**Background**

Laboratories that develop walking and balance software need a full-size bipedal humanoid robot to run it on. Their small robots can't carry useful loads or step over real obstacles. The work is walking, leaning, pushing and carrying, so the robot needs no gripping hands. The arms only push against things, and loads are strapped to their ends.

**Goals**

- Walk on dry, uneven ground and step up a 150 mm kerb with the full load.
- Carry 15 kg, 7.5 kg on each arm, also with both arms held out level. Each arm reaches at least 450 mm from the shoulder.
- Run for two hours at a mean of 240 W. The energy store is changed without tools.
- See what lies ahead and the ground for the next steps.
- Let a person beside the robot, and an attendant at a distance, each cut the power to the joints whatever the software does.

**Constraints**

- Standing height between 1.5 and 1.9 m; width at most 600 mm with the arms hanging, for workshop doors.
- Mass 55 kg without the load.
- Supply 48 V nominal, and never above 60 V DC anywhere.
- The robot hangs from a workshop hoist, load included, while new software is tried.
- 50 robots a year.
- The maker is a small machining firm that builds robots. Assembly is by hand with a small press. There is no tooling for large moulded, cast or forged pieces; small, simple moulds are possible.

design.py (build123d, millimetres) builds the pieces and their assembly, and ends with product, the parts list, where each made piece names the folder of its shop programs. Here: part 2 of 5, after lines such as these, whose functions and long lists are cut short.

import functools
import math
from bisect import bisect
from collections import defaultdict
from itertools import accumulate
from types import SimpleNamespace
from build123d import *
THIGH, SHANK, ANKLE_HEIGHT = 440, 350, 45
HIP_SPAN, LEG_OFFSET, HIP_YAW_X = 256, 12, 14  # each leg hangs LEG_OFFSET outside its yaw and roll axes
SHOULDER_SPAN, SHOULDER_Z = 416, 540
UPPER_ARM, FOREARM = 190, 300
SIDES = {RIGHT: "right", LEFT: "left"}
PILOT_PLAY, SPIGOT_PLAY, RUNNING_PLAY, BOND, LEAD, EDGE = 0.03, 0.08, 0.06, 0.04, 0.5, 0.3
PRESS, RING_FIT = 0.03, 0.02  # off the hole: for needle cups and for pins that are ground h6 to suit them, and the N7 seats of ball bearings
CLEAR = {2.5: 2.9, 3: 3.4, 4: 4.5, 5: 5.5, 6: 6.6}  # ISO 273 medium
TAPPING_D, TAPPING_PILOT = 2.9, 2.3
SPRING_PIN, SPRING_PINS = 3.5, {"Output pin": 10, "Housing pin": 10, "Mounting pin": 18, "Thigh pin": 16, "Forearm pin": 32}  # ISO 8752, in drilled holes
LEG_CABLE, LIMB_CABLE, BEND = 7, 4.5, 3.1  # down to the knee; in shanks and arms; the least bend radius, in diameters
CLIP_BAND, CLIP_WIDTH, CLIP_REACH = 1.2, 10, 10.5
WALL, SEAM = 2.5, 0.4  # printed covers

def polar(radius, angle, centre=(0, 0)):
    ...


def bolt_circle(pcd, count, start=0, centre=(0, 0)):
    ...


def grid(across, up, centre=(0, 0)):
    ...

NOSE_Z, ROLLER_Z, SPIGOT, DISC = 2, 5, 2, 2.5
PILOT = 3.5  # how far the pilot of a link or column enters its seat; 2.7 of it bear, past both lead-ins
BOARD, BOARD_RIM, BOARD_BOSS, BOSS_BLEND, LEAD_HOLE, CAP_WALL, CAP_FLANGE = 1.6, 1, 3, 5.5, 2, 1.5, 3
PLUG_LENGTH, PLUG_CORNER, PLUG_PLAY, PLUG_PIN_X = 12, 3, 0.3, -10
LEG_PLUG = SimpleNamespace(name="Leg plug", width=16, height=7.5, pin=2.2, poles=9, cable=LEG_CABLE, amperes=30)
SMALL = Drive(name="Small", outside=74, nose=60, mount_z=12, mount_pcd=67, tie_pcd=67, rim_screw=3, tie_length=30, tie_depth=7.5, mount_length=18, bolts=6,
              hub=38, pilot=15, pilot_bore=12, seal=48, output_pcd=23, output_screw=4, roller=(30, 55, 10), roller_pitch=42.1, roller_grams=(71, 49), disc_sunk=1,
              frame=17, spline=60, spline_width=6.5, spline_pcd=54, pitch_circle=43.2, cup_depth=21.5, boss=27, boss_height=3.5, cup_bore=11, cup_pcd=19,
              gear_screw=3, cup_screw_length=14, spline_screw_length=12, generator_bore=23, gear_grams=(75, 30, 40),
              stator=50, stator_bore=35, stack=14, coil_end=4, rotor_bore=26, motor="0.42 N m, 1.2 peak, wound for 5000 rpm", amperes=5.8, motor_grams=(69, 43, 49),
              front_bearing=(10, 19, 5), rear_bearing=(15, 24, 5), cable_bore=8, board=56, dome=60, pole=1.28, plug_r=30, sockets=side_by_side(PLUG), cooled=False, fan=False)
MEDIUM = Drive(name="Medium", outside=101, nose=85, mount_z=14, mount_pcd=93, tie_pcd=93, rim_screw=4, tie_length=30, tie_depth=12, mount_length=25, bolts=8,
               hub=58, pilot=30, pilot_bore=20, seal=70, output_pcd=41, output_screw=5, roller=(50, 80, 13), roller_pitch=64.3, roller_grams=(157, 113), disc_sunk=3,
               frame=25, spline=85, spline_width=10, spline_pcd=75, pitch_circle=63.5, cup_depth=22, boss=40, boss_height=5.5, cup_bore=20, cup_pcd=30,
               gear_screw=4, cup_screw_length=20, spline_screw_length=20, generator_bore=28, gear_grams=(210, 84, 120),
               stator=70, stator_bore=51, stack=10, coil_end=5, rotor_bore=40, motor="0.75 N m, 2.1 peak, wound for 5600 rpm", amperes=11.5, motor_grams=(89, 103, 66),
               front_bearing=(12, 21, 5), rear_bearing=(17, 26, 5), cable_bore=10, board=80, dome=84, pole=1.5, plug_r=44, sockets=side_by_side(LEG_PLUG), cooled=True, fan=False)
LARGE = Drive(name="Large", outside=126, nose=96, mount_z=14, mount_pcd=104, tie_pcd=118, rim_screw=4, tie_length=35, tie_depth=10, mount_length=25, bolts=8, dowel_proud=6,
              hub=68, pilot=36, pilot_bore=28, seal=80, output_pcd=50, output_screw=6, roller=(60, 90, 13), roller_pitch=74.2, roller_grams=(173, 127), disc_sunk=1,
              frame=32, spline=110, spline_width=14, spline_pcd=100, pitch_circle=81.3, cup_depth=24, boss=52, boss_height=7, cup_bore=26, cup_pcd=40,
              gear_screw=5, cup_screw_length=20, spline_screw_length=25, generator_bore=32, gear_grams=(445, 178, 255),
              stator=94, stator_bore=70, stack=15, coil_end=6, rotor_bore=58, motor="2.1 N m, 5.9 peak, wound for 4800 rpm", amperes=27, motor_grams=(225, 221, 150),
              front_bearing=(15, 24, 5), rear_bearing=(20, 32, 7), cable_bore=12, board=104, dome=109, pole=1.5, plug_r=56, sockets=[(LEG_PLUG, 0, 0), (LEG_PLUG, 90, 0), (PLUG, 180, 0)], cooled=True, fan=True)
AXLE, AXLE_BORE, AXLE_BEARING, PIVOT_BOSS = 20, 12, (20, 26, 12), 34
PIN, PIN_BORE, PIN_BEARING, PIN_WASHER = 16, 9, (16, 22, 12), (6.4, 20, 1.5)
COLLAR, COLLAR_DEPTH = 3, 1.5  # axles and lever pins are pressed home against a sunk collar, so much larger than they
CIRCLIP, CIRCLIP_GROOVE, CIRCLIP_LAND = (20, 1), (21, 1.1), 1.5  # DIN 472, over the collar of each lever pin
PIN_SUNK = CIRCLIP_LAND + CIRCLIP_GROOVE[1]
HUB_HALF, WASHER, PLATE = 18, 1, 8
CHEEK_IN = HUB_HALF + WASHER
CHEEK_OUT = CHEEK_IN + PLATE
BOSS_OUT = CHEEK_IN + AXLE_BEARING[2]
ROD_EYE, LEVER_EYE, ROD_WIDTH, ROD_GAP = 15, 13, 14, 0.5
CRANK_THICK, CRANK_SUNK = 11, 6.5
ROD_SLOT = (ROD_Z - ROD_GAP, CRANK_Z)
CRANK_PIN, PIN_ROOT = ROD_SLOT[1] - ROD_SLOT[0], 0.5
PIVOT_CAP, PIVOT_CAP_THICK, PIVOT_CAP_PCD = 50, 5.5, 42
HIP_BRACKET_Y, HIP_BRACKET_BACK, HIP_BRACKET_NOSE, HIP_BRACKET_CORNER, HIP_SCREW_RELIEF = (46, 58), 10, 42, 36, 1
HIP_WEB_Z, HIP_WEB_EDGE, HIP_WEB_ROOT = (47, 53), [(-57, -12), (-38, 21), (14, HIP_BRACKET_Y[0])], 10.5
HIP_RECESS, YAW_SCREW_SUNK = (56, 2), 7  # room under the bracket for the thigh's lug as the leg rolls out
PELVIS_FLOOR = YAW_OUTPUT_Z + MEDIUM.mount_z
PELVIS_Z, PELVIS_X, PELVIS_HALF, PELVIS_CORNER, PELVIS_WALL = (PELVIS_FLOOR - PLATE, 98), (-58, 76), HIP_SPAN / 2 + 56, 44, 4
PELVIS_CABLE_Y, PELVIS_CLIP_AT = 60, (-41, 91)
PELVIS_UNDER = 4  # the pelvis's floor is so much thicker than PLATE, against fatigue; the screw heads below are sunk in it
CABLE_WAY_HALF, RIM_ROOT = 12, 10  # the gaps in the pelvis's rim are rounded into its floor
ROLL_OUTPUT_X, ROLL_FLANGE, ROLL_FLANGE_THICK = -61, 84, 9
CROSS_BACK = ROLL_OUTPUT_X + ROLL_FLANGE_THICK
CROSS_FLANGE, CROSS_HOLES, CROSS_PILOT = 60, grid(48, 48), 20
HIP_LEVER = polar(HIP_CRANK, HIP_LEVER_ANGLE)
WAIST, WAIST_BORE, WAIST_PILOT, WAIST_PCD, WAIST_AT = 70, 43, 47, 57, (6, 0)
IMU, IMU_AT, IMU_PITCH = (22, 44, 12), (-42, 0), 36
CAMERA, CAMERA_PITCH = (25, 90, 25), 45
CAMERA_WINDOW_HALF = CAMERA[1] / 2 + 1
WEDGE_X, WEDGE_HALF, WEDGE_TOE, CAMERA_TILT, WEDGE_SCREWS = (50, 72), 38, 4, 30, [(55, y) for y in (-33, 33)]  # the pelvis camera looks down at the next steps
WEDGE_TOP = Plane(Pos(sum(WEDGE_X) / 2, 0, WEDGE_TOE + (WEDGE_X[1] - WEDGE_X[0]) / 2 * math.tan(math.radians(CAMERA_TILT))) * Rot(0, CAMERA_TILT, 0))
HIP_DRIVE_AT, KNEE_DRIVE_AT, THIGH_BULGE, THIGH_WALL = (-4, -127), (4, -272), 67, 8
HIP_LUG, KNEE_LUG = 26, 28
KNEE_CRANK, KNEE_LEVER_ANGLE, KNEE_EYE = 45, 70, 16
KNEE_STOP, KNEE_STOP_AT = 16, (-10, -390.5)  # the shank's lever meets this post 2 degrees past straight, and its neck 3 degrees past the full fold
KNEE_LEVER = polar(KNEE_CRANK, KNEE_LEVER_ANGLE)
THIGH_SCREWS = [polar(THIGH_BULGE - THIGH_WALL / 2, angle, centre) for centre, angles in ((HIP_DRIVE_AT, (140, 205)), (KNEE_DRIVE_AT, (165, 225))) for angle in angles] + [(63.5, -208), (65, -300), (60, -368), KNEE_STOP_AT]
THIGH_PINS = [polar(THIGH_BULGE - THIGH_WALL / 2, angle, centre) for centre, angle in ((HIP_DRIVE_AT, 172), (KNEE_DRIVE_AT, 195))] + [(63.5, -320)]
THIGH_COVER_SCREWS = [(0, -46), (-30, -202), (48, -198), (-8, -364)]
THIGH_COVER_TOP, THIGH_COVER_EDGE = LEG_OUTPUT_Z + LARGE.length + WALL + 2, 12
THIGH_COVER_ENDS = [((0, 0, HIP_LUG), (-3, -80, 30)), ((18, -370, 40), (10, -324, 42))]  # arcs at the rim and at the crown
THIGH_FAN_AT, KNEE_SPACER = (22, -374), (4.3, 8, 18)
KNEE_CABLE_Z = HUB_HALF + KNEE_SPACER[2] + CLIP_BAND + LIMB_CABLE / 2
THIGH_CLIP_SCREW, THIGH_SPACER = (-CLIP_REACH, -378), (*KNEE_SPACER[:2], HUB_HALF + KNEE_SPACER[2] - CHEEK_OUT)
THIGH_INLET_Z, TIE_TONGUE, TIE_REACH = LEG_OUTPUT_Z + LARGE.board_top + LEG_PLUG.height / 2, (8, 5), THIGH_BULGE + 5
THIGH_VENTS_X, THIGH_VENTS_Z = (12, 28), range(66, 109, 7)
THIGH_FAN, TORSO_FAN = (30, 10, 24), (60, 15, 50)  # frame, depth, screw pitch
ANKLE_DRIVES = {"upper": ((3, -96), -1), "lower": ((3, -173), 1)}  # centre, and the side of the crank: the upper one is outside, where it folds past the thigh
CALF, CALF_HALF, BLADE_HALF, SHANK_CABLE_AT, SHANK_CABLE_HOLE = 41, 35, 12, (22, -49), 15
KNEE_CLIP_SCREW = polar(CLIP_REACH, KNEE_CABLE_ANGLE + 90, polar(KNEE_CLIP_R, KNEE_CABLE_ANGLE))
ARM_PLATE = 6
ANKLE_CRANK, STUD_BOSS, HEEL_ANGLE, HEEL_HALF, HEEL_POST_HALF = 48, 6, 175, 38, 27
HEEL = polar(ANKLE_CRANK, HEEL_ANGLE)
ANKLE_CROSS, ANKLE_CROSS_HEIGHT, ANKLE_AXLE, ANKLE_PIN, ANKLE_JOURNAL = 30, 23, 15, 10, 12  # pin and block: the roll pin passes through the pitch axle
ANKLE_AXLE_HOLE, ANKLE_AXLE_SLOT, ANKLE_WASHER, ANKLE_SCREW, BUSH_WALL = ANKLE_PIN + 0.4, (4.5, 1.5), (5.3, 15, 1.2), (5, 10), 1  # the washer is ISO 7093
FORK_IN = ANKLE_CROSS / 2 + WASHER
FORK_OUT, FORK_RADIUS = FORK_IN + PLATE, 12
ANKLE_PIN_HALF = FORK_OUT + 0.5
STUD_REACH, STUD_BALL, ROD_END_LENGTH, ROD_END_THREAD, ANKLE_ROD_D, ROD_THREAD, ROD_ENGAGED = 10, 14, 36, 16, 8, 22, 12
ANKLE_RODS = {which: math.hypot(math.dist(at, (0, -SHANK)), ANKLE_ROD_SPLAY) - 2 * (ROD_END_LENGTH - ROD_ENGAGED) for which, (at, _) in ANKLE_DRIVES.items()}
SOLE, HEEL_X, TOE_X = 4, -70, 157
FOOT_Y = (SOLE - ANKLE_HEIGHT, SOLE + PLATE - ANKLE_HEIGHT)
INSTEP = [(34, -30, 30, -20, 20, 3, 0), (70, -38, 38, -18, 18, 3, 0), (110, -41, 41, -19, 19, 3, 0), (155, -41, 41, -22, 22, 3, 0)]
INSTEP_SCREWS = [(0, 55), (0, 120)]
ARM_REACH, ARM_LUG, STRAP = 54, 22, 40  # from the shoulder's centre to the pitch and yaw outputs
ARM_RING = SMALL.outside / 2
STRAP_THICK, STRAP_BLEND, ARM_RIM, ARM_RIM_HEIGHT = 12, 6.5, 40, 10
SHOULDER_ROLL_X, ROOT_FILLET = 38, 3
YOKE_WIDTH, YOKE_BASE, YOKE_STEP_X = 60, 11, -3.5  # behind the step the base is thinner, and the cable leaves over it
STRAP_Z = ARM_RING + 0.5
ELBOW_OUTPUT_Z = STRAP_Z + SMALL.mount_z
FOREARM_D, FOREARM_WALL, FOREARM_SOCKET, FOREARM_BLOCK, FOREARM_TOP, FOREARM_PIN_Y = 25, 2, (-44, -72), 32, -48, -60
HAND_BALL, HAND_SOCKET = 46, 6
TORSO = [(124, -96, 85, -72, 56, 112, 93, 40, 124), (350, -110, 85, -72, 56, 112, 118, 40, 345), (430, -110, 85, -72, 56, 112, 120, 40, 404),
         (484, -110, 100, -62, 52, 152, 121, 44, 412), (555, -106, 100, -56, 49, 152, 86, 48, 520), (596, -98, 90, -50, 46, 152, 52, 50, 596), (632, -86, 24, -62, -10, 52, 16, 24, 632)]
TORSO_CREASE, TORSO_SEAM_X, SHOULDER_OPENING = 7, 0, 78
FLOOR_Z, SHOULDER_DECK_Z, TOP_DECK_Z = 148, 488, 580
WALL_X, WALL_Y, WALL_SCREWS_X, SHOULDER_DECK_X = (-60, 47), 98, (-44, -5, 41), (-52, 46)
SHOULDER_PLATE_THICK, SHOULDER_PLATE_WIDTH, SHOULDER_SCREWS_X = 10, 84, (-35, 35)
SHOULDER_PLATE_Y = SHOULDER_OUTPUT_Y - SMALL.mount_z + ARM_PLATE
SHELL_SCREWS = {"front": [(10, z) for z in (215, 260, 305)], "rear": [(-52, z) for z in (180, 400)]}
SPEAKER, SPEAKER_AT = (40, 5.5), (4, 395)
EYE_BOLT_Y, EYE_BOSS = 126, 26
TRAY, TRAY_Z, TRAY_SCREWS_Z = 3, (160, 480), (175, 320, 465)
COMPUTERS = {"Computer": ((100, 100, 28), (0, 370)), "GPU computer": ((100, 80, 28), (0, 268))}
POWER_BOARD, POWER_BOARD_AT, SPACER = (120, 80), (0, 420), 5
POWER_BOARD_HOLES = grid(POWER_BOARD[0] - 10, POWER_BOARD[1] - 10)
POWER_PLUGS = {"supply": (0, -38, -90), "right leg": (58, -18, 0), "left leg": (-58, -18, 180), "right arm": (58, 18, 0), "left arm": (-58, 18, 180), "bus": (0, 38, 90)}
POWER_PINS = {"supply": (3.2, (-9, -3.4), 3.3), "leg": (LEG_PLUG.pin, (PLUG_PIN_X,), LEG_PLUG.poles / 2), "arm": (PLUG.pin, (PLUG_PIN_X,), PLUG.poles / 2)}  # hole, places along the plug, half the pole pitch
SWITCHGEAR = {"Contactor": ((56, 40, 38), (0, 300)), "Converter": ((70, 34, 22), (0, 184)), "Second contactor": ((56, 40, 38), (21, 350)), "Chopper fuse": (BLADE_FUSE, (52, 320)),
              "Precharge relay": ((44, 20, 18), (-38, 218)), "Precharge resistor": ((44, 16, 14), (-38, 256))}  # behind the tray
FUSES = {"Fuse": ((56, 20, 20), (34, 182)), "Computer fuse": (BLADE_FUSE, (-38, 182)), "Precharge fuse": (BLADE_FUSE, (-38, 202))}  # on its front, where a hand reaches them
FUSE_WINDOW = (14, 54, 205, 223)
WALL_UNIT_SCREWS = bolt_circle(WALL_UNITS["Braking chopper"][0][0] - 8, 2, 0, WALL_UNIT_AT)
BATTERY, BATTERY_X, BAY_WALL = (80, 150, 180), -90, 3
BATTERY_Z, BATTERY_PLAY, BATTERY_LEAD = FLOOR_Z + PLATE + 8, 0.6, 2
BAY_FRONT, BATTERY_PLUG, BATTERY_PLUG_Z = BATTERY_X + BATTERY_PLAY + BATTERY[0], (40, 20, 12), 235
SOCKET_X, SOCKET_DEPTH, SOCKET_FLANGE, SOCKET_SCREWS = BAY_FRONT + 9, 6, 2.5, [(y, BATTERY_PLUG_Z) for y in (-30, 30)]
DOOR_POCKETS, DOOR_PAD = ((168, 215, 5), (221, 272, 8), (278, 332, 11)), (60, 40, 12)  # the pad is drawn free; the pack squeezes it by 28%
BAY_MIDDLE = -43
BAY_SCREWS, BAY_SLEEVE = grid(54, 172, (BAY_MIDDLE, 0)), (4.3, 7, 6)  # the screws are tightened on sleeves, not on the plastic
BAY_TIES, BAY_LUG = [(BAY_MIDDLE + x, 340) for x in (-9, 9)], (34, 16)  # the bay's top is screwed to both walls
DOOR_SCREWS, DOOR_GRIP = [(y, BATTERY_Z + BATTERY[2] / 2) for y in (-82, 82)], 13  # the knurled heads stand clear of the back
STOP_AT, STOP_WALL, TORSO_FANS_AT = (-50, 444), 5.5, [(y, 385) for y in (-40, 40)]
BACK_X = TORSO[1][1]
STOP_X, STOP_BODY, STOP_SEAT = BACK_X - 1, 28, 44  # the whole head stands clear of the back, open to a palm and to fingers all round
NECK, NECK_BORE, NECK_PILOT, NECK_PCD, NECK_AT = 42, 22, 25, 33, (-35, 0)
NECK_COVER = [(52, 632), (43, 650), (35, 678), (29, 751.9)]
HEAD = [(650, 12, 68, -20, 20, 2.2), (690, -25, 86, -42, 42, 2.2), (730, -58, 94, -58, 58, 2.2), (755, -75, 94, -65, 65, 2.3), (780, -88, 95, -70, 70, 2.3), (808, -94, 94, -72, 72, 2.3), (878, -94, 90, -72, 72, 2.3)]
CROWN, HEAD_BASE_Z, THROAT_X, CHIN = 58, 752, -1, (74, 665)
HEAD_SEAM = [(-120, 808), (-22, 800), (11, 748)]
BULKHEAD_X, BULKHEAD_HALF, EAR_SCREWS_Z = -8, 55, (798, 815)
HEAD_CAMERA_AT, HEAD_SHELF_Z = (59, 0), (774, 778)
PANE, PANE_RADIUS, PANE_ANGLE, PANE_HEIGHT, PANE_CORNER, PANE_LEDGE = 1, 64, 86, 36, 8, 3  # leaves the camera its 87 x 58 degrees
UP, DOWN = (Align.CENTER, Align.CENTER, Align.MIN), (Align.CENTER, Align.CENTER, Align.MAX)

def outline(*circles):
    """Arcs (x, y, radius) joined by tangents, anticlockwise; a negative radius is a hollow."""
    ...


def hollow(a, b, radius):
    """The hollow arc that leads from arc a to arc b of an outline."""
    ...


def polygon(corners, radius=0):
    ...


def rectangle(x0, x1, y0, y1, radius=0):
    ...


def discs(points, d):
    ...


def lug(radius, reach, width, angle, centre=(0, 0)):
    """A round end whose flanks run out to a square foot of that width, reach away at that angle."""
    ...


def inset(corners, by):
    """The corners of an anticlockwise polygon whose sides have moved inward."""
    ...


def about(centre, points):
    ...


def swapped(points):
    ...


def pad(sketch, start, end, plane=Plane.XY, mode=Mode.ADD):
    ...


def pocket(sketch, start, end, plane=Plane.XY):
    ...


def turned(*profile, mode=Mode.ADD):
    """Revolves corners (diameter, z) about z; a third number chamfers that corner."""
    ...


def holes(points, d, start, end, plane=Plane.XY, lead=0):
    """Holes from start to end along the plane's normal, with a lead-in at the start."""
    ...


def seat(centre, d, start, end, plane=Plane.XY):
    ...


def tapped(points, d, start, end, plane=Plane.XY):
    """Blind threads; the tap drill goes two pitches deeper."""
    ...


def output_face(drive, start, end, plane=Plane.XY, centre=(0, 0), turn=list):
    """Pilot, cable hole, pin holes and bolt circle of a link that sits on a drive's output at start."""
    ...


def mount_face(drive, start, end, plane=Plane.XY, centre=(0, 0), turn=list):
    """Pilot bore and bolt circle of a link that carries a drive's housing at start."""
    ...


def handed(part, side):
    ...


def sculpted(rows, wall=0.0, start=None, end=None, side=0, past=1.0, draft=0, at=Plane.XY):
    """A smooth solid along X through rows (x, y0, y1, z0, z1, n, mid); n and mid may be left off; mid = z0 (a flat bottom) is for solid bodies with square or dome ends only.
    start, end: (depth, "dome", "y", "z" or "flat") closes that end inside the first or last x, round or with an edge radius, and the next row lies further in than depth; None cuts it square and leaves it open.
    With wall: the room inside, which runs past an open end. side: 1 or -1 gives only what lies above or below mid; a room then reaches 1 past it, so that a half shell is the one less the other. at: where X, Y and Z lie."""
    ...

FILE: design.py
def make_plug(kind):
    """An angled plug in its upright board socket. It goes on from above, and its lead leaves along +x from the origin."""
    with BuildPart() as plug:
        pad(rectangle(-PLUG_LENGTH, 0, -kind.width / 2, kind.width / 2), 0, kind.height)
        fillet(plug.edges().filter_by(Axis.Z).group_by(Axis.X)[0], PLUG_CORNER)
        pocket(rectangle(-8, -6.5, kind.width / 2 - 0.8, kind.width), 0, kind.height)  # the key
        pocket(rectangle(-5, -4.5, -kind.width, kind.width), kind.height - 0.5, kind.height)
    return plug.part


# ---------------------------------------------------------------- pelvis and hip

def make_pelvis():
    (back, front), (low, high) = PELVIS_X, PELVIS_Z
    under = low - PELVIS_UNDER
    with BuildPart() as pelvis:
        pad(rectangle(back, front, -PELVIS_HALF, PELVIS_HALF, PELVIS_CORNER), under, high)
        pocket(rectangle(back + PELVIS_WALL, front - PELVIS_WALL, PELVIS_WALL - PELVIS_HALF, PELVIS_HALF - PELVIS_WALL, PELVIS_CORNER - PELVIS_WALL), PELVIS_FLOOR, high)
        pocket(rectangle(-CAMERA_WINDOW_HALF, CAMERA_WINDOW_HALF, PELVIS_FLOOR, 2 * high, RIM_ROOT), front - PELVIS_WALL, front, Plane.YZ)  # the camera's window
        for side in SIDES:
            yaw = (HIP_YAW_X, side * HIP_SPAN / 2)
            mount_face(MEDIUM, PELVIS_FLOOR, low, centre=yaw)
            holes([yaw], MEDIUM.nose + 5, under, low)
            holes(about(yaw, MEDIUM.mount_holes), 7.5, under, low)
            pocket(rectangle(side * HIP_SPAN / 2 - CABLE_WAY_HALF, side * HIP_SPAN / 2 + CABLE_WAY_HALF, PELVIS_FLOOR, 2 * high, RIM_ROOT), back, back + PELVIS_WALL, Plane.YZ)  # the leg cable's way
            holes([(PELVIS_CLIP_AT[0] + CLIP_REACH, side * PELVIS_CLIP_AT[1])], 4, PELVIS_FLOOR, under)
        seat(WAIST_AT, WAIST_PILOT, PELVIS_FLOOR, under)
        holes(bolt_circle(WAIST_PCD, 6, 0, WAIST_AT), CLEAR[6], PELVIS_FLOOR, low)
        holes(bolt_circle(WAIST_PCD, 6, 0, WAIST_AT), 11, under, low + 2)
        holes(WEDGE_SCREWS, CLEAR[3], PELVIS_FLOOR, low)
        holes(WEDGE_SCREWS, 6.5, under, low)
        holes(bolt_circle(IMU_PITCH, 2, 90, IMU_AT), 3, PELVIS_FLOOR, under)
    return pelvis.part


def make_camera_wedge():
    camera_screws = bolt_circle(CAMERA_PITCH, 2, 90)
    with BuildPart() as wedge:
        pad(rectangle(*WEDGE_X, -WEDGE_HALF, WEDGE_HALF, 2), 0, CAMERA[2])
        split(bisect_by=WEDGE_TOP, keep=Keep.BOTTOM)
        holes(camera_screws, CLEAR[3], 0, -CAMERA[2], WEDGE_TOP)
        holes(camera_screws, 6.5, -4, -CAMERA[2], WEDGE_TOP)
        holes(WEDGE_SCREWS, TAPPING_PILOT, 0, 10)
    return wedge.part


def column(outside, bore, pilot, length, pcd, count, screw):
    """Bolted between two plates, with a pilot in each."""
    pilot -= PILOT_PLAY
    with BuildPart() as post:
        turned((bore, -PILOT, LEAD), (pilot, -PILOT, EDGE), (pilot, 0), (outside, 0, EDGE), (outside, length, EDGE), (pilot, length), (pilot, length + PILOT, EDGE), (bore, length + PILOT, LEAD))
        tapped(bolt_circle(pcd, count), screw, 0, 3 * screw)
        tapped(bolt_circle(pcd, count), screw, length, length - 3 * screw)
    return post.part


def make_waist_column():
    return column(WAIST, WAIST_BORE, WAIST_PILOT, FLOOR_Z - PELVIS_FLOOR, WAIST_PCD, 6, 6)


def make_hip_bracket():
    """An angle with a web on each side, which carries the hip's pitch torque from the roll drive up to the yaw drive."""
    (low, high), ring, back = HIP_BRACKET_Y, MEDIUM.outside / 2, ROLL_OUTPUT_X - MEDIUM.mount_z
    (inner, outer), face, nose = HIP_WEB_Z, back + HIP_BRACKET_BACK, HIP_YAW_X + HIP_BRACKET_NOSE
    screw_y = MEDIUM.mount_holes[1][0]
    with BuildPart() as bracket:
        with BuildSketch() as flank:
            add(polygon([(back, -ring), (face, -ring), (face, HIP_WEB_EDGE[0][1]), *HIP_WEB_EDGE, (nose, low), (nose, high), (back, high)]))
            fillet([flank.vertices().sort_by_distance(corner)[0] for corner in HIP_WEB_EDGE[1:]], HIP_WEB_ROOT)
        extrude(amount=outer, both=True)
        pad(rectangle(-ring, 2 * high, -outer, outer, HIP_BRACKET_CORNER), back, nose, Plane.YZ, Mode.INTERSECT)
        pad(rectangle(-outer, outer, 2 * back, nose, HIP_BRACKET_CORNER), -ring, high, Plane.ZX, Mode.INTERSECT)
        pocket(rectangle(-inner, inner, face, 2 * nose, HIP_WEB_ROOT), -ring, low, Plane.ZX)
        pocket(rectangle(-32, 32, face, face + 42, HIP_WEB_ROOT), low, low + HIP_SCREW_RELIEF, Plane.ZX)  # the way in for the two top screws
        pocket(rectangle(face, face + 12, screw_y - 9.5, screw_y + 9.5, 5.5), -outer, outer)  # seats for the screws beside the webs
        mount_face(MEDIUM, back, face + SPIGOT, Plane.YZ)
        output_face(MEDIUM, high, low, Plane.ZX, (0, HIP_YAW_X), swapped)
        holes([(0, HIP_YAW_X)], HIP_RECESS[0], low, low + HIP_RECESS[1], Plane.ZX)
        holes(about((0, HIP_YAW_X), MEDIUM.output_holes), 9.5, low, low + YAW_SCREW_SUNK, Plane.ZX)
    return bracket.part


def make_roll_flange():
    top, pilot = ROLL_FLANGE_THICK, MEDIUM.pilot - PILOT_PLAY
    with BuildPart() as flange:
        turned((pilot, 0), (ROLL_FLANGE, 0, LEAD), (ROLL_FLANGE, top, LEAD), (CROSS_PILOT - PILOT_PLAY, top), (CROSS_PILOT - PILOT_PLAY, top + SPIGOT, EDGE),
               (12, top + SPIGOT, EDGE), (12, -PILOT, EDGE), (pilot, -PILOT, EDGE))
        holes(MEDIUM.output_holes, CLEAR[5], top, 0)
        holes(MEDIUM.output_holes, 9.5, top, top - 5.5)
        holes(MEDIUM.pin_holes, SPRING_PIN, top, 0)
        holes(CROSS_HOLES, 6, top, 0)
    return flange.part


def pin_seats(lever):
    """For the axle and the lever's pin, which are pressed in from the inner side; a circlip keeps the pin from walking out."""
    for centre, d, sunk in (((0, 0), AXLE, 0), (lever, PIN, PIN_SUNK)):
        floor = HUB_HALF - sunk - COLLAR_DEPTH
        holes([centre], d + COLLAR + 1, HUB_HALF, floor)
        seat(centre, d - PRESS, floor, -HUB_HALF)
    holes([lever], CIRCLIP_GROOVE[0], HUB_HALF - CIRCLIP_LAND, HUB_HALF - PIN_SUNK)


def make_hip_cross(side):
    neck = 18
    with BuildPart() as cross:
        pad(polygon(grid(CROSS_FLANGE, CROSS_FLANGE, (0, LEG_OFFSET)), 6), CROSS_BACK, CROSS_BACK + PLATE, Plane.YZ)
        pad(rectangle(CROSS_BACK + PLATE, 0, -neck, neck), -HUB_HALF, HUB_HALF)
        pad(outline((0, 0, neck), (*HIP_LEVER, LEVER_EYE), (0, neck + 20, -20), (-24, 0, neck)), -HUB_HALF, HUB_HALF)
        pocket(rectangle(*ROD_SLOT, 13, 90, 6), -neck, 2 * neck + 2, Plane.ZX)  # the rod's fork
        pin_seats(HIP_LEVER)
        seat((0, LEG_OFFSET), CROSS_PILOT, CROSS_BACK, CROSS_BACK + SPIGOT + 1, Plane.YZ)
        holes(about((0, LEG_OFFSET), CROSS_HOLES), CLEAR[6], CROSS_BACK, CROSS_BACK + PLATE, Plane.YZ)
    return handed(cross.part, side)


# ---------------------------------------------------------------- thigh

def thigh_outline(by=0):
    hip, knee = (0, 0, HIP_LUG), (0, -THIGH, KNEE_LUG)
    upper, lower = (*HIP_DRIVE_AT, THIGH_BULGE), (*KNEE_DRIVE_AT, THIGH_BULGE)
    arcs = [hip, (-46, -42, -22), upper, hollow(upper, lower, 60), lower, (-42, -352, -20), (-62, -385, -40), knee, (2, -372, 62), lower, upper, (62, -40, -40)]
    return outline(*[(x, y, r - by) for x, y, r in arcs])


def pivot_seats(way):
    """The bosses of one cheek hold the needle cups of hip and knee over their whole width."""
    for y in (0, -THIGH):
        pad(discs([(0, y)], PIVOT_BOSS), way * CHEEK_OUT, way * BOSS_OUT)
        seat((0, y), AXLE_BEARING[1] - PRESS, way * BOSS_OUT, way * CHEEK_IN)
    holes(bolt_circle(PIVOT_CAP_PCD, 3, 0, (0, -THIGH)), 3, way * CHEEK_OUT, way * CHEEK_IN)


def make_thigh_frame(side):
    with BuildPart() as frame:
        pad(thigh_outline(), -CHEEK_IN, CHEEK_OUT)
        pocket(thigh_outline(THIGH_WALL), -CHEEK_IN, CHEEK_IN)
        pocket(polygon([(-90, -78), (0, -78), (0, -198), (90, -198), (90, 40), (-90, 40)]), -CHEEK_IN, CHEEK_IN)  # open for the hip, its crank and rod
        pocket(polygon([(-90, -480), (90, -480), (90, -378), (0, -378), (0, -326), (-90, -326)]), -CHEEK_IN, CHEEK_IN)  # open for the knee
        pocket(discs(about(KNEE_DRIVE_AT, [(ROD_EYE - 3.5, 0)]), 2 * KNEE_CRANK + 10), -CHEEK_IN, CHEEK_IN)  # the knee rod's eye passes here
        pad(discs([KNEE_STOP_AT], KNEE_STOP), -CHEEK_IN, CHEEK_IN)
        for centre in (HIP_DRIVE_AT, KNEE_DRIVE_AT):
            mount_face(LARGE, CHEEK_OUT, CHEEK_IN, centre=centre)
        pivot_seats(1)
        tapped(THIGH_SCREWS, 4, -CHEEK_IN, 10 - CHEEK_IN)
        holes(THIGH_PINS, SPRING_PIN, -CHEEK_IN, 9 - CHEEK_IN)
        holes(THIGH_COVER_SCREWS, 3, CHEEK_OUT, CHEEK_IN)
        holes([THIGH_CLIP_SCREW], 4, CHEEK_OUT, CHEEK_IN)
        holes([THIGH_FAN_AT], THIGH_FAN[0] - 3, CHEEK_OUT, CHEEK_IN)
        holes(grid(THIGH_FAN[2], THIGH_FAN[2], THIGH_FAN_AT)[::2], 3, CHEEK_OUT, CHEEK_IN)
    return handed(frame.part, side)


def make_thigh_plate(side):
    with BuildPart() as plate:
        pad(thigh_outline(), -CHEEK_OUT, -CHEEK_IN)
        pocket(outline((*HIP_DRIVE_AT, THIGH_BULGE - 11), (-118, -206, -72), (*KNEE_DRIVE_AT, THIGH_BULGE - 11)), 3 - CHEEK_OUT, -CHEEK_IN)  # lightening
        pocket(outline((28, -358, 22), (21, -386, 20)), 3 - CHEEK_OUT, -CHEEK_IN)
        pivot_seats(-1)
        holes(THIGH_SCREWS, CLEAR[4], -CHEEK_OUT, -CHEEK_IN)
        holes(THIGH_PINS, SPRING_PIN, -CHEEK_OUT, -CHEEK_IN)
    return handed(plate.part, side)


@functools.cache
def thigh_skin(wall):
    """The outside of the thigh: full over both drives, running out toward hip and knee."""
    upper, lower = (*HIP_DRIVE_AT, THIGH_BULGE), (*KNEE_DRIVE_AT, THIGH_BULGE)
    shoulder = THIGH_COVER_TOP - THIGH_COVER_EDGE
    levels = [(CHEEK_OUT - wall + (shoulder - CHEEK_OUT + wall) * k / 12, wall) for k in range(12)]
    levels += [(shoulder + rise, THIGH_COVER_EDGE - out) for out, rise in (polar(THIGH_COVER_EDGE - wall, angle) for angle in (0, 28, 56, 84))]
    with BuildPart() as skin:
        sections = []
        for z, by in levels:
            run = (max(z + wall - CHEEK_OUT, 0) / (THIGH_COVER_TOP - CHEEK_OUT)) ** 1.25
            top, bottom = (tuple(a + (b - a) * run for a, b in zip(*ends)) for ends in THIGH_COVER_ENDS)
            arcs = [top, hollow(top, upper, 45), upper, hollow(upper, lower, 60), lower, hollow(lower, bottom, 30), bottom, lower, upper, hollow(upper, top, 45)]
            sections.append(Plane.XY.offset(z) * outline(*[(x, y, r - by) for x, y, r in arcs]))
        loft(sections)
    return skin.part


def make_thigh_cover(side):
    with BuildPart() as room:
        add(thigh_skin(WALL))
        pocket(discs(THIGH_COVER_SCREWS, 10), 0, THIGH_COVER_TOP)  # screw wells
    with BuildPart() as cover:
        add(thigh_skin(0))
        add(room.part, mode=Mode.SUBTRACT)
        holes(THIGH_COVER_SCREWS, CLEAR[3], CHEEK_OUT, CHEEK_OUT + 3)
        holes(THIGH_COVER_SCREWS, 7, CHEEK_OUT + 3, THIGH_COVER_TOP)
        inlet = Plane((*HIP_DRIVE_AT, THIGH_INLET_Z), x_dir=(0, 0, 1), z_dir=(-1, 0, 0))
        pocket(polygon(grid(LEG_PLUG.height + 1.5, LEG_PLUG.width + 2), 1), LARGE.plug_r, THIGH_BULGE + 2, inlet)  # the leg cable's plug passes here
        pad(polygon(grid(*TIE_TONGUE[::-1], (-(LEG_CABLE + TIE_TONGUE[1]) / 2, 0)), 2), THIGH_BULGE - 2, TIE_REACH + 5, inlet)  # the cable is tied to this tongue
        pocket(rectangle(0, KNEE_CABLE_Z + 3.5, -3.5, 3.5, 3), -390, -420, Plane.ZX)  # a notch for the cable to the shank
        for z in THIGH_VENTS_Z:  # the air leaves past the hip drive
            for way in (1, -1):
                pocket(rectangle(z, z + 3, *[HIP_DRIVE_AT[0] + way * x for x in THIGH_VENTS_X], 1), HIP_DRIVE_AT[1], HIP_LUG, Plane.ZX)
    return handed(cover.part, side)


def make_leg_crank(throw):
    """One piece with its pin, on which the rod's needles run."""
    with BuildPart() as crank:
        pad(outline((0, 0, LARGE.hub / 2 + 2), (throw, 0, LEVER_EYE)), 0, CRANK_THICK)
        pad(discs([(throw, 0)], PIN), -CRANK_PIN, 0)
        fillet(crank.edges(Select.LAST).filter_by(GeomType.CIRCLE).sort_by(Axis.Z)[-1], PIN_ROOT)
        chamfer(crank.edges().group_by(Axis.Z)[0], EDGE)
        output_face(LARGE, CRANK_THICK, 0)
        holes(LARGE.output_holes, 11, 0, CRANK_SUNK)
        tapped([(throw, 0)], 6, -CRANK_PIN, 10 - CRANK_PIN)
    return crank.part


def make_leg_rod(length):
    blend = 40
    beside = ROD_WIDTH / 2 + blend
    along = math.sqrt((ROD_EYE + blend + 0.2) ** 2 - beside ** 2)
    with BuildPart() as rod:
        pad(outline((0, 0, ROD_EYE), (along, -beside, -blend), (length - along, -beside, -blend), (length, 0, ROD_EYE), (length - along, beside, -blend), (along, beside, -blend)), 0, PIN_BEARING[2])
        holes([(0, 0), (length, 0)], PIN_BEARING[1] - PRESS, PIN_BEARING[2], 0, lead=LEAD)
    return rod.part


def collar(d, sunk=0):
    low, high = HUB_HALF - sunk - COLLAR_DEPTH, HUB_HALF - sunk - 0.1
    return (d, low), (d + COLLAR, low), (d + COLLAR, high, EDGE)


def make_axle():
    half = BOSS_OUT - EDGE
    with BuildPart() as axle:
        turned((AXLE_BORE, -half, LEAD), (AXLE, -half, LEAD), *collar(AXLE), (AXLE, collar(AXLE)[-1][1]), (AXLE, half, LEAD), (AXLE_BORE, half, LEAD))
    return axle.part


def make_lever_pin():
    with BuildPart() as pin:
        turned((PIN_BORE, -HUB_HALF, LEAD), (PIN, -HUB_HALF, LEAD), *collar(PIN, PIN_SUNK), (PIN_BORE, collar(PIN, PIN_SUNK)[-1][1], LEAD))
    return pin.part


def make_pivot_cap():
    bore, depth = PIVOT_BOSS + 0.3, BOSS_OUT - CHEEK_OUT + 0.1
    with BuildPart() as cap:
        turned((bore, 0, EDGE), (PIVOT_CAP, 0, EDGE), (PIVOT_CAP, PIVOT_CAP_THICK, 1), (AXLE + 2, PIVOT_CAP_THICK, LEAD), (AXLE + 2, depth), (bore, depth))
        holes(bolt_circle(PIVOT_CAP_PCD, 3), CLEAR[3], PIVOT_CAP_THICK, 0)
    return cap.part


# ---------------------------------------------------------------- shank and foot

def make_shank(side):
    upper, lower = ((*at, CALF) for at, _ in ANKLE_DRIVES.values())
    hub, ankle, fork_top = (0, 0, 24), (0, -SHANK, FORK_RADIUS), 40 - SHANK
    with BuildPart() as shank:
        pad(outline((*KNEE_LEVER, KNEE_EYE), hub, hollow(hub, upper, 60), upper, lower, (-48, -242, -36), ankle, lower, upper), -FORK_OUT, FORK_OUT)
        for way in (1, -1):
            pocket(rectangle(-60, 60, upper[1], 70), way * HUB_HALF, way * FORK_OUT)  # the head, between the thigh's cheeks
            pocket(rectangle(-60, 60, fork_top, lower[1]), way * BLADE_HALF, way * FORK_OUT)  # the blade
            pocket(outline((10, -236, 15), (5, -292, 9)), way * 3, way * BLADE_HALF)
        pad(outline(upper, lower), -CALF_HALF, CALF_HALF)
        for centre, way in ANKLE_DRIVES.values():
            seat(centre, SMALL.outside + 1, -way * CALF_HALF, way * (CALF_HALF - ARM_PLATE))
            mount_face(SMALL, way * (CALF_HALF - ARM_PLATE), way * CALF_HALF, centre=centre)
        pocket(rectangle(-24, 80, *ROD_SLOT, 6), -60, 60, Plane.YZ)  # the knee rod's fork
        pocket(rectangle(-SHANK - 30, 30 - SHANK, -FORK_IN, FORK_IN, 6), -60, 60, Plane.YZ)  # the ankle's fork
        pin_seats(KNEE_LEVER)
        holes([(0, -SHANK)], ANKLE_AXLE + 2 * BUSH_WALL, -FORK_OUT, FORK_OUT)
        holes([SHANK_CABLE_AT], SHANK_CABLE_HOLE, -HUB_HALF, HUB_HALF)  # a plug passes
        tapped([KNEE_CLIP_SCREW], 4, HUB_HALF, HUB_HALF - 11)
    return handed(shank.part, side)


def make_ankle_crank():
    with BuildPart() as crank:
        pad(outline((0, 0, SMALL.hub / 2 + 2), (ANKLE_CRANK, 0, 9)), 0, PLATE)
        pad(discs([(ANKLE_CRANK, 0)], 15), -STUD_BOSS, 0)  # carries the rod clear of the crank
        output_face(SMALL, PLATE, 0)
        holes(SMALL.output_holes, 7.5, 0, 4)
        holes([(ANKLE_CRANK, 0)], 8, -STUD_BOSS, PLATE)
    return crank.part


def make_ankle_rod(which):
    with BuildPart() as rod:  # M8 at both ends
        turned((0, 0), (ANKLE_ROD_D, 0, LEAD), (ANKLE_ROD_D, ANKLE_RODS[which], LEAD), (0, ANKLE_RODS[which]))
    return rod.part


def make_ankle_cross():
    half = ANKLE_CROSS / 2 - RUNNING_PLAY
    with BuildPart() as cross:
        pad(polygon(grid(2 * half, 2 * half), 5), -ANKLE_CROSS_HEIGHT / 2, ANKLE_CROSS_HEIGHT / 2, Plane.ZX)
        for plane, d, lead in ((Plane.XY, ANKLE_AXLE, LEAD), (Plane.YZ, ANKLE_PIN, EDGE)):
            for face in (half, -half):
                holes([(0, 0)], d - PRESS, face, 0, plane, lead)
    return cross.part


def make_ankle_axle():
    """Runs through both cheeks of the shank's fork. The press tool holds it by its slot, so that the cross hole lines up for the roll pin, which locks it."""
    width, depth = ANKLE_AXLE_SLOT
    with BuildPart() as axle:
        turned((0, -FORK_OUT), (ANKLE_AXLE, -FORK_OUT, LEAD), (ANKLE_AXLE, FORK_OUT, LEAD), (0, FORK_OUT))
        holes([(0, 0)], ANKLE_AXLE_HOLE, ANKLE_AXLE, -ANKLE_AXLE, Plane.XZ)
        pocket(polygon(grid(width, 2 * ANKLE_AXLE)), FORK_OUT - depth, FORK_OUT)
    return axle.part


def make_ankle_pin():
    """Runs through both lugs of the foot. It is pressed in from the heel until its shoulder meets the cross; a washer screwed to its tip keeps it from backing out."""
    half, shoulder, (screw, length) = ANKLE_PIN_HALF, ANKLE_CROSS / 2 - RUNNING_PLAY, ANKLE_SCREW
    with BuildPart() as pin:
        turned((0, -half), (ANKLE_PIN, -half, LEAD), (ANKLE_PIN, shoulder), (ANKLE_JOURNAL, shoulder, 0.2), (ANKLE_JOURNAL, half, LEAD), (0, half))
        tapped([(0, 0)], screw, -half, length + 0.5 - half)
    return pin.part


def footprint():
    return outline((0, HEEL_X + 36, 36), (0, TOE_X - 43, 43))


def make_foot():
    low, high = FOOT_Y
    with BuildPart() as foot:
        pad(footprint(), low, high, Plane.ZX)
        for way in (1, -1):
            pad(lug(FORK_RADIUS, -high, 2 * FORK_RADIUS, 180), way * FORK_IN, way * FORK_OUT, Plane.YZ)
        roots = foot.faces().filter_by(Axis.Y).sort_by(Axis.Y)[-1].inner_wires()
        fillet(roots.edges(), ROOT_FILLET)  # round the foot of each lug
        pad(lug(9, HEEL[1] - high, 18, -90, HEEL), -HEEL_POST_HALF, HEEL_POST_HALF)  # the heel post
        pad(discs([HEEL], 18), -HEEL_HALF, HEEL_HALF)
        holes([(0, 0)], ANKLE_JOURNAL + 5, HEEL[0] - 9, HEEL[0] + 9, Plane.YZ)  # the roll pin passes here
        holes([(0, 0)], ANKLE_JOURNAL + 2 * BUSH_WALL, -FORK_OUT, 0, Plane.YZ)
        holes([(0, 0)], ANKLE_PIN + 2 * BUSH_WALL, 0, FORK_OUT, Plane.YZ)
        for way in (1, -1):
            tapped([HEEL], 8, way * HEEL_HALF, way * (HEEL_HALF - 12))
        pocket(rectangle(-30, 30, 64, 111, 8), low + 2.5, high, Plane.ZX)
        holes(INSTEP_SCREWS, 3, high, low, Plane.ZX)
    return foot.part


def make_sole():
    with BuildPart() as sole:
        pad(footprint(), 0, SOLE)
    return sole.part


def make_instep():
    ends = dict(start=(12, "dome"), end=(40, "dome"), side=1)
    screws = swapped(INSTEP_SCREWS)
    with BuildPart() as room:
        add(sculpted(INSTEP, WALL, **ends))
        pocket(discs(screws, 11), -2, 30)
    with BuildPart() as instep:
        add(sculpted(INSTEP, **ends))
        add(room.part, mode=Mode.SUBTRACT)
        holes(screws, CLEAR[3], 30, 0)
        holes(screws, 6.5, 30, 3)
    return instep.part


# ---------------------------------------------------------------- arm

def make_shoulder_yoke():
    """An angle that is thickest at its corner, which carries the whole arm."""
    base, ring_x = -ARM_REACH, SHOULDER_ROLL_X - SMALL.mount_z
    front, half, floor = ring_x + PLATE, YOKE_WIDTH / 2, base + YOKE_BASE
    foot, toe = floor + ROOT_FILLET, ring_x - ROOT_FILLET
    with BuildPart() as yoke:
        pad(rectangle(toe, front, base, foot) - discs([(toe, foot)], 2 * ROOT_FILLET), -half, half, Plane.XZ)
        pad(lug(ARM_LUG, toe, YOKE_WIDTH, 0), base, floor)
        pad(lug(ARM_RING, -foot, YOKE_WIDTH, -90), ring_x, front, Plane.YZ)
        pocket(rectangle(-YOKE_WIDTH, YOKE_STEP_X, base + PLATE, 0, ROOT_FILLET), -half, half, Plane.XZ)
        output_face(SMALL, base, floor, turn=swapped)
        mount_face(SMALL, ring_x, front, Plane.YZ)
    return yoke.part

def make_shoulder_bracket():
    base, face_x = -ARM_REACH, SHOULDER_ROLL_X
    with BuildPart() as bracket:
        pad(lug(ARM_LUG, -base, 2 * ARM_LUG, 180), face_x, face_x + PLATE, Plane.YZ)
        pad(lug(ARM_LUG, face_x, 2 * ARM_LUG, 90), base, base + PLATE, Plane.ZX)
        fillet(bracket.edges().filter_by(Axis.Z).sort_by_distance((face_x, base + PLATE, 0))[0], ROOT_FILLET)
        output_face(SMALL, face_x, face_x + PLATE, Plane.YZ)
        output_face(SMALL, base, base + PLATE, Plane.ZX)
    return bracket.part


def make_upper_arm():
    """A fluted bar between two rimmed rings; the drives' screws lie inside the rims."""
    ring_y, half, waist_y = -ARM_REACH - SMALL.mount_z, STRAP / 2, 48 - UPPER_ARM
    top_y, outside, flare = ring_y + ARM_RIM_HEIGHT, STRAP_Z + STRAP_THICK, half + STRAP_BLEND
    elbow, neck = (0, -UPPER_ARM, ARM_RIM), (0, -100, half)
    with BuildPart() as arm:
        pad(lug(ARM_RIM, outside, 2 * flare, 0), ring_y, top_y, Plane.ZX)
        pad(rectangle(-flare, flare, waist_y, top_y) - [rectangle(way * half, way * STRAP, -UPPER_ARM, ring_y, STRAP_BLEND) for way in (1, -1)], STRAP_Z, outside)
        pad(outline(neck, (-half - 25, waist_y, -25), elbow, (half + 25, waist_y, -25)), STRAP_Z, STRAP_Z + ARM_RIM_HEIGHT)
        pocket(rectangle(-7, 7, waist_y + 4, ring_y - 6, STRAP_BLEND), outside - 2, outside)  # the flute down the outside
        holes([(0, 0)], SMALL.outside - 0.5, top_y, ring_y + ARM_PLATE, Plane.ZX)
        holes([elbow[:2]], SMALL.outside - 0.5, outside, STRAP_Z + ARM_PLATE)
        mount_face(SMALL, ring_y, ring_y + ARM_PLATE, Plane.ZX, turn=swapped)
        mount_face(SMALL, STRAP_Z, STRAP_Z + ARM_PLATE, centre=elbow[:2])
    return arm.part


def make_elbow_bracket():
    face_z, half = ELBOW_OUTPUT_Z, FOREARM_BLOCK / 2
    with BuildPart() as bracket:
        pad(lug(ARM_LUG + 2, -FOREARM_SOCKET[0], FOREARM_BLOCK, -90), face_z, face_z + PLATE)
        pad(lug(half, face_z + PLATE, FOREARM_BLOCK, 0), *FOREARM_SOCKET, Plane.ZX)
        output_face(SMALL, face_z, face_z + PLATE)
        holes(SMALL.output_holes, 7.5, face_z + PLATE, face_z + PLATE - 4)
        seat((0, 0), FOREARM_D + 0.1, FOREARM_SOCKET[1], FOREARM_TOP, Plane.ZX)
        holes([(FOREARM_PIN_Y, 0)], SPRING_PIN, -half, half, Plane.YZ)
    return bracket.part


def make_forearm():
    length = FOREARM + HAND_SOCKET + FOREARM_TOP
    with BuildPart() as tube:
        Cylinder(FOREARM_D / 2, length, align=UP)
        holes([(0, 0)], FOREARM_D - 2 * FOREARM_WALL, length, 0)
        holes([(0, FOREARM_TOP - FOREARM_PIN_Y)], SPRING_PIN, -FOREARM_D, FOREARM_D, Plane.YZ)
    return tube.part


def make_hand_ball():
    with BuildPart() as ball:
        Sphere(HAND_BALL / 2)
        holes([(0, 0)], FOREARM_D + 0.1, HAND_BALL, -HAND_SOCKET)
    return ball.part


# ---------------------------------------------------------------- torso frame

def torso_corners(row, by=0):
    _, back, back_y, flank_rear, flank_front, flank_y, front, front_y, _ = row
    right = [(back, -back_y), (flank_rear, -flank_y), (flank_front, -flank_y), (front, -front_y)]
    return inset(right + [(x, -y) for x, y in reversed(right)], by)


WALL_FEET = [(x, side * (WALL_Y + PLATE / 2)) for side in SIDES for x in WALL_SCREWS_X]
WALL_HEADS = [(x, y) for x, y in WALL_FEET if x != WALL_SCREWS_X[1]]
SHOULDER_FEET = [(x, side * (SHOULDER_PLATE_Y - SHOULDER_PLATE_THICK / 2)) for side in SIDES for x in SHOULDER_SCREWS_X]
TRAY_SCREWS = [(side * (WALL_Y + PLATE / 2), z) for side in SIDES for z in TRAY_SCREWS_Z]


def unit_holes(size, centre=(0, 0)):
    return grid(size[0] - 8, size[1] - 8, centre)


def make_torso_floor():
    with BuildPart() as floor:
        pad(polygon(torso_corners(TORSO[0], WALL + 0.5), TORSO_CREASE), 0, PLATE)
        seat(WAIST_AT, WAIST_PILOT, 0, PLATE)
        holes(bolt_circle(WAIST_PCD, 6, 0, WAIST_AT), CLEAR[6], PLATE, 0)
        holes(WALL_FEET, CLEAR[4], PLATE, 0)
        holes(WALL_FEET, 7.5, 0, 4.5)
        holes(BAY_SCREWS, 4, PLATE, 0)
        pocket(rectangle(-80, -42, -50, 50, 8), 0, PLATE)  # cooling air
        for side in SIDES:
            pocket(rectangle(-4, 38, side * 46, side * 97, 8), 0, PLATE)  # leg cable
        pocket(rectangle(54, 78, -30, 30, 8), 0, PLATE)  # sensor cables and cooling air
    return floor.part


def make_torso_wall():
    low, high = FLOOR_Z + PLATE, SHOULDER_DECK_Z
    with BuildPart() as wall:
        pad(rectangle(*WALL_X, low, high), 0, PLATE)
        for window in ((-45, 2, 168, 260), (-45, 2, 270, 326), (18, 38, 186, 310), (-20, 30, 336, 366), (-44, -24, 356, 408)):
            pocket(rectangle(*window, 8), 0, PLATE)
        holes([SPEAKER_AT], SPEAKER[0] + 0.2, PLATE, 0)
        holes(SHELL_SCREWS["front"] + SHELL_SCREWS["rear"], 3, PLATE, 0)
        holes(WALL_UNIT_SCREWS, 3, PLATE, 0)
        holes(BAY_TIES, CLEAR[4], PLATE, 0)
        feet = [(PLATE / 2, x) for x in WALL_SCREWS_X]
        tapped(feet, 4, low, low + 10, Plane.ZX)
        tapped(feet[::2], 4, high, high - 10, Plane.ZX)
        tapped([(z, PLATE / 2) for z in TRAY_SCREWS_Z], 4, WALL_X[1], WALL_X[1] - 11, Plane.YZ)
    return wall.part


def make_shoulder_deck():
    with BuildPart() as deck:
        pad(rectangle(*SHOULDER_DECK_X, -SHOULDER_PLATE_Y, SHOULDER_PLATE_Y, 3), 0, PLATE)
        pocket(rectangle(-38, 30, -90, 90, 12), 0, PLATE)
        holes(WALL_HEADS + SHOULDER_FEET, CLEAR[4], PLATE, 0)
        holes(SHOULDER_FEET, 7.5, 0, 4.5)
    return deck.part


def make_shoulder_plate():
    low, high = SHOULDER_DECK_Z + PLATE - SHOULDER_Z, TOP_DECK_Z - SHOULDER_Z
    with BuildPart() as plate:
        pad(rectangle(-SHOULDER_PLATE_WIDTH / 2, SHOULDER_PLATE_WIDTH / 2, low, high), -SHOULDER_PLATE_THICK, 0)
        seat((0, 0), SMALL.outside + 1, -SHOULDER_PLATE_THICK, -ARM_PLATE)
        mount_face(SMALL, -ARM_PLATE, 0, turn=swapped)
        feet = [(-SHOULDER_PLATE_THICK / 2, x) for x in SHOULDER_SCREWS_X]
        tapped(feet, 4, low, low + 10, Plane.ZX)
        tapped(feet, 4, high, high - 10, Plane.ZX)
    return plate.part


def make_top_deck():
    x, y = SHOULDER_PLATE_WIDTH / 2 - 3, SHOULDER_PLATE_Y - 3
    with BuildPart() as deck:
        pad(outline((x, -y, 3), (x, y, 3), (-x, y, 3), (*NECK_AT, 28), (-x, -y, 3)), 0, PLATE)
        seat(NECK_AT, NECK_PILOT, PLATE, 0)
        holes(bolt_circle(NECK_PCD, 4, 0, NECK_AT) + SHOULDER_FEET, CLEAR[4], PLATE, 0)
        for side in SIDES:
            pad(discs([(TORSO_SEAM_X, side * EYE_BOLT_Y)], 20), PLATE, EYE_BOSS)
            holes([(TORSO_SEAM_X, side * EYE_BOLT_Y)], 8, EYE_BOSS, 0)
            pocket(rectangle(-34, 30, side * 28, side * 104, 12), 0, PLATE)
    return deck.part


def make_tray():
    with BuildPart() as tray:
        pad(rectangle(-WALL_Y - PLATE, WALL_Y + PLATE, *TRAY_Z, 4), 0, TRAY)
        for side in SIDES:
            for low, high in ((180, 305), (335, 460)):
                pocket(rectangle(side * 64, side * 92, low, high, 8), 0, TRAY)  # cables and cooling air
        pocket(rectangle(*FUSE_WINDOW, 6), 0, TRAY)  # the leads of the main fuse
        holes(TRAY_SCREWS, CLEAR[4], TRAY, 0)
        holes(about(POWER_BOARD_AT, POWER_BOARD_HOLES), 3, TRAY, 0)
        for size, centre in COMPUTERS.values():
            holes(unit_holes(size, centre), 3, TRAY, 0)
        for size, centre in (SWITCHGEAR | FUSES).values():
            holes(bolt_circle(size[0] - 8, 2, 0, centre), 3, TRAY, 0)
    return tray.part


def make_power_board():
    with BuildPart() as board:
        pad(polygon(grid(*POWER_BOARD)), 0, BOARD)
        holes(POWER_BOARD_HOLES, 3.2, BOARD, 0)
        for name, (*mouth, angle) in POWER_PLUGS.items():
            if pins := POWER_PINS.get(name.split()[-1]):
                d, places, half = pins
                holes([polar(way * half, angle + 90, polar(x, angle, mouth)) for x in places for way in (1, -1)], d, BOARD, 0)
    return board.part


def battery_plug(by=0, z=0):
    return polygon(grid(BATTERY_PLUG[0] + 2 * by, BATTERY_PLUG[1] + 2 * by, (0, z)), 3 + by)


def make_battery_bay():
    front, half, top, foot = BAY_FRONT, BATTERY[1] / 2 + BATTERY_PLAY, BATTERY_Z + BATTERY[2] + 2 * BATTERY_PLAY, FLOOR_Z + PLATE
    with BuildPart() as bay:
        pad(rectangle(-half - BAY_WALL, half + BAY_WALL, foot, top + BAY_WALL), BATTERY_X, front + BAY_WALL, Plane.YZ)
        pocket(rectangle(-half, half, BATTERY_Z, top), BATTERY_X, front, Plane.YZ)
        mouth = bay.faces().sort_by(Axis.X)[0].inner_wires()[0]
        chamfer(mouth.edges(), BATTERY_LEAD)
        pocket(rectangle(-60, 60, foot, BATTERY_Z), BATTERY_X, front + BAY_WALL, Plane.YZ)  # leaves two rails
        pad(polygon(grid(70, 14, (0, BATTERY_PLUG_Z)), 4), front + BAY_WALL, SOCKET_X, Plane.YZ)
        pocket(battery_plug(3, BATTERY_PLUG_Z), front, SOCKET_X, Plane.YZ)
        holes(SOCKET_SCREWS, TAPPING_PILOT, SOCKET_X, front, Plane.YZ)
        for side in SIDES:
            flank, ledge = side * (half + BAY_WALL), foot + BAY_SLEEVE[2]
            flange = rectangle(flank, side * 94, foot, ledge + ROOT_FILLET) - rectangle(flank, side * 2 * WALL_Y, ledge, top, ROOT_FILLET)
            pad(flange, BAY_SCREWS[0][0] - 9, BAY_SCREWS[1][0] + 9, Plane.YZ)
            pad(polygon(grid(*BAY_LUG, (BAY_MIDDLE, BAY_TIES[0][1])), 4), flank, side * WALL_Y, Plane.XZ)
            holes(BAY_TIES, 5, side * WALL_Y, side * (WALL_Y - 11), Plane.XZ)  # M4 inserts
            pocket(rectangle(-74, -26, 230, 285, 12), -side * half, -side * (half + BAY_WALL), Plane.XZ)
        pad(discs(DOOR_SCREWS, 12), BATTERY_X, BATTERY_X + 14, Plane.YZ)
        holes(DOOR_SCREWS, 5, BATTERY_X, BATTERY_X + 11, Plane.YZ)  # M4 inserts
        holes(BAY_SCREWS, BAY_SLEEVE[1] + 0.2, foot + BAY_SLEEVE[2], foot)
    return bay.part


# ---------------------------------------------------------------- torso shells, neck and head

@functools.cache
def torso_skin(wall):
    lift = {0: -1, 2: 0.4, 3: 0.4, 5: -0.7, 6: -1}  # the room's creases shift, so that the wall stays even on the slopes
    hoops = []
    for k, row in enumerate(TORSO):
        corners = [Vector(x, y, (row[-1] if i in (3, 4) else row[0]) + wall * lift.get(k, 0)) for i, (x, y) in enumerate(torso_corners(row, wall))]
        ends = [[corner + (other - corner).normalized() * TORSO_CREASE / 2 for other in (corners[i - 1], corners[(i + 1) % 8])] for i, corner in enumerate(corners)]
        with BuildLine() as hoop:
            for i, corner in enumerate(corners):
                Bezier(ends[i][0], corner, ends[i][1])
                Line(ends[i][1], ends[(i + 1) % 8][0])
        hoops.append(hoop.wire())
    return Solid.make_loft(hoops, ruled=True)


def door_opening(by=0):
    with BuildSketch() as opening:
        add(rectangle(by - 78, 78 - by, BATTERY_Z - 3 + by, BATTERY_Z + BATTERY[2] + 3 - by, 4))
        add(discs(DOOR_SCREWS, 20 - 2 * by))
    return opening.sketch


def torso_shell(half):
    way = 1 if half == "front" else -1
    flank = TORSO[0][5]
    with BuildPart() as shell:
        add(torso_skin(0))
        add(torso_skin(WALL), mode=Mode.SUBTRACT)
        pad(rectangle(TORSO_SEAM_X + way * SEAM / 2, way * 200, -200, 200), 0, 700, mode=Mode.INTERSECT)
        holes([(0, SHOULDER_Z)], SHOULDER_OPENING, 200, -200, Plane.XZ)
        holes([NECK_AT], 88, 700, TOP_DECK_Z)
        holes([(HIP_YAW_X, side * HIP_SPAN / 2) for side in SIDES], MEDIUM.outside + 3, PELVIS_Z[1], FLOOR_Z)  # the skirt clears the yaw drives
        holes([(TORSO_SEAM_X, side * EYE_BOLT_Y) for side in SIDES], 22, 700, TOP_DECK_Z)
        for side in SIDES:
            pad(discs(SHELL_SCREWS[half], 10), side * (WALL_Y + PLATE), side * (flank - 1), Plane.XZ)
            holes(SHELL_SCREWS[half], CLEAR[3], side * flank, side * WALL_Y, Plane.XZ)
            holes(SHELL_SCREWS[half], 6.5, side * flank, side * (flank - 2), Plane.XZ)
            for rise in range(-12, 13, 6):  # the speaker's grille
                pocket(rectangle(way * 3, SPEAKER_AT[0] + way * 15, SPEAKER_AT[1] + rise - 1.5, SPEAKER_AT[1] + rise + 1.5, 1), side * WALL_Y, side * (flank + 1), Plane.XZ)
    return shell.part


def make_front_shell():
    return torso_shell("front")


def make_rear_shell():
    fan_face = BACK_X + 10
    with BuildPart() as shell:
        add(torso_shell("rear"))
        pocket(door_opening(), BACK_X - 5, BATTERY_X + 2, Plane.YZ)
        pad(discs([STOP_AT], STOP_SEAT), STOP_X, STOP_X + STOP_WALL, Plane.YZ)
        for y in (STOP_AT[0] - 15, STOP_AT[0] + 15):  # struts that prop the button's seat against the shoulder deck
            pad(rectangle(y - 3, y + 3, STOP_AT[1] + 14, SHOULDER_DECK_Z + PLATE), BACK_X + WALL - 0.5, SHOULDER_DECK_X[0] - 0.2, Plane.YZ)
        holes([STOP_AT], 16.2, STOP_X, STOP_X + STOP_WALL, Plane.YZ)
        for y, z in TORSO_FANS_AT:
            posts = grid(TORSO_FAN[2], TORSO_FAN[2], (y, z))
            pad(discs(posts, 8), BACK_X + WALL, fan_face, Plane.YZ)
            holes(posts, TAPPING_PILOT, fan_face, BACK_X + 2, Plane.YZ)
            for rise in range(-18, 19, 6):
                pocket(rectangle(y - 20, y + 20, z + rise - 1.5, z + rise + 1.5, 1), BACK_X - 1, fan_face, Plane.YZ)
    return shell.part


def make_battery_door():
    with BuildPart() as door:
        add(torso_skin(0))
        pad(door_opening(SEAM), BACK_X - 5, BATTERY_X, Plane.YZ, Mode.INTERSECT)
        for low, high, depth in DOOR_POCKETS:
            pocket(rectangle(-68, 68, low, high, 6), BATTERY_X - depth, BATTERY_X, Plane.YZ)
        holes(DOOR_SCREWS, CLEAR[4], BACK_X, BATTERY_X, Plane.YZ)
        holes(DOOR_SCREWS, 9, BACK_X, BATTERY_X - DOOR_GRIP, Plane.YZ)
    return door.part


def make_neck_post():
    return column(NECK, NECK_BORE, NECK_PILOT, HEAD_BASE_Z - TOP_DECK_Z - PLATE, NECK_PCD, 4, 4)


def make_neck_cover():
    (foot, low), (_, high), guide = NECK_COVER[0], NECK_COVER[-1], NECK / 2 + 0.2
    inside = [(r - WALL, z) for r, z in NECK_COVER[:-1]] + [(NECK_COVER[-1][0] - WALL, high - 8)]
    with BuildPart() as cover:
        with BuildSketch(Plane.XZ):
            with BuildLine():
                for *flare, top in (NECK_COVER, inside):
                    TangentArc(flare[-1], top, tangent=ThreePointArc(*flare) % 1)
                Polyline(NECK_COVER[-1], (guide, high), (guide, high - 8), inside[-1])
                Line(inside[0], (foot, low))
            make_face()
        revolve(axis=Axis.Z)
    return cover.part


@functools.cache
def head_skin(wall):
    upright = Plane((0, 0, 0), x_dir=(0, 0, 1), z_dir=(0, 1, 0))
    past_chin = (2 * CHIN[0] - THROAT_X, 2 * CHIN[1] - HEAD_BASE_Z)
    under_jaw = [(-150, HEAD_BASE_Z), (-150, past_chin[1]), past_chin, (THROAT_X, HEAD_BASE_Z)]
    with BuildPart() as skin:
        add(sculpted(HEAD, wall, end=(CROWN, "dome"), at=upright))
        pocket(polygon(inset(under_jaw, -wall), 10 + wall), -100, 100, Plane.XZ)
    return skin.part


def nape(by=0):
    """The side view of what belongs to the head's base."""
    return polygon(inset([HEAD_SEAM[0], (-220, 600), (HEAD_SEAM[-1][0], 600), *HEAD_SEAM[:0:-1]], -by), 45 + by)


def make_head_base():
    with BuildPart() as base:
        add(head_skin(0))
        add(head_skin(WALL), mode=Mode.SUBTRACT)
        pad(nape(), -100, 100, Plane.XZ, Mode.INTERSECT)
        pad(lug(NECK / 2 + 4, BULKHEAD_X - NECK_AT[0], 100, 0, NECK_AT), HEAD_BASE_Z + 1, HEAD_BASE_Z + PLATE)
        pad(rectangle(-BULKHEAD_HALF, BULKHEAD_HALF, HEAD_BASE_Z + 1, EAR_SCREWS_Z[1] + 7), BULKHEAD_X - 4, BULKHEAD_X + 4, Plane.YZ)
        pocket(rectangle(-38, 38, 784, 812, 8), BULKHEAD_X - 4, BULKHEAD_X + 4, Plane.YZ)
        pad(rectangle(BULKHEAD_X, HEAD_CAMERA_AT[0] + 10, -30, 30), *HEAD_SHELF_Z)
        holes([(20, 0)], 16, *HEAD_SHELF_Z)  # the eye's cable
        holes(bolt_circle(CAMERA_PITCH, 2, 90, HEAD_CAMERA_AT), CLEAR[3], *HEAD_SHELF_Z)
        holes([NECK_AT], NECK_PILOT + 0.3, HEAD_BASE_Z, HEAD_BASE_Z + PILOT + LEAD)
        holes([NECK_AT], NECK_BORE, HEAD_BASE_Z, HEAD_BASE_Z + PLATE)
        holes(bolt_circle(NECK_PCD, 4, 0, NECK_AT), CLEAR[4], HEAD_BASE_Z, HEAD_BASE_Z + PLATE)
        for side in SIDES:
            holes([(BULKHEAD_X, z) for z in EAR_SCREWS_Z], TAPPING_PILOT, side * BULKHEAD_HALF, side * (BULKHEAD_HALF - 12), Plane.XZ)
    return base.part


def pane_sector(inner, outer, by=0):
    """The outline of the camera's pane, grown all round, between two radii."""
    half, height = PANE_ANGLE / 2 + math.degrees(by / PANE_RADIUS), PANE_HEIGHT / 2 + by
    with BuildPart() as sector:
        revolve(Rot(0, 0, -half) * (Plane.XZ * rectangle(inner, outer, -height, height)), Axis.Z, 2 * half)
        fillet(sector.edges().filter_by(GeomType.LINE).filter_by(Plane.XY), PANE_CORNER + by)
    return sector.part


def make_visor_pane():
    return pane_sector(PANE_RADIUS, PANE_RADIUS + PANE)
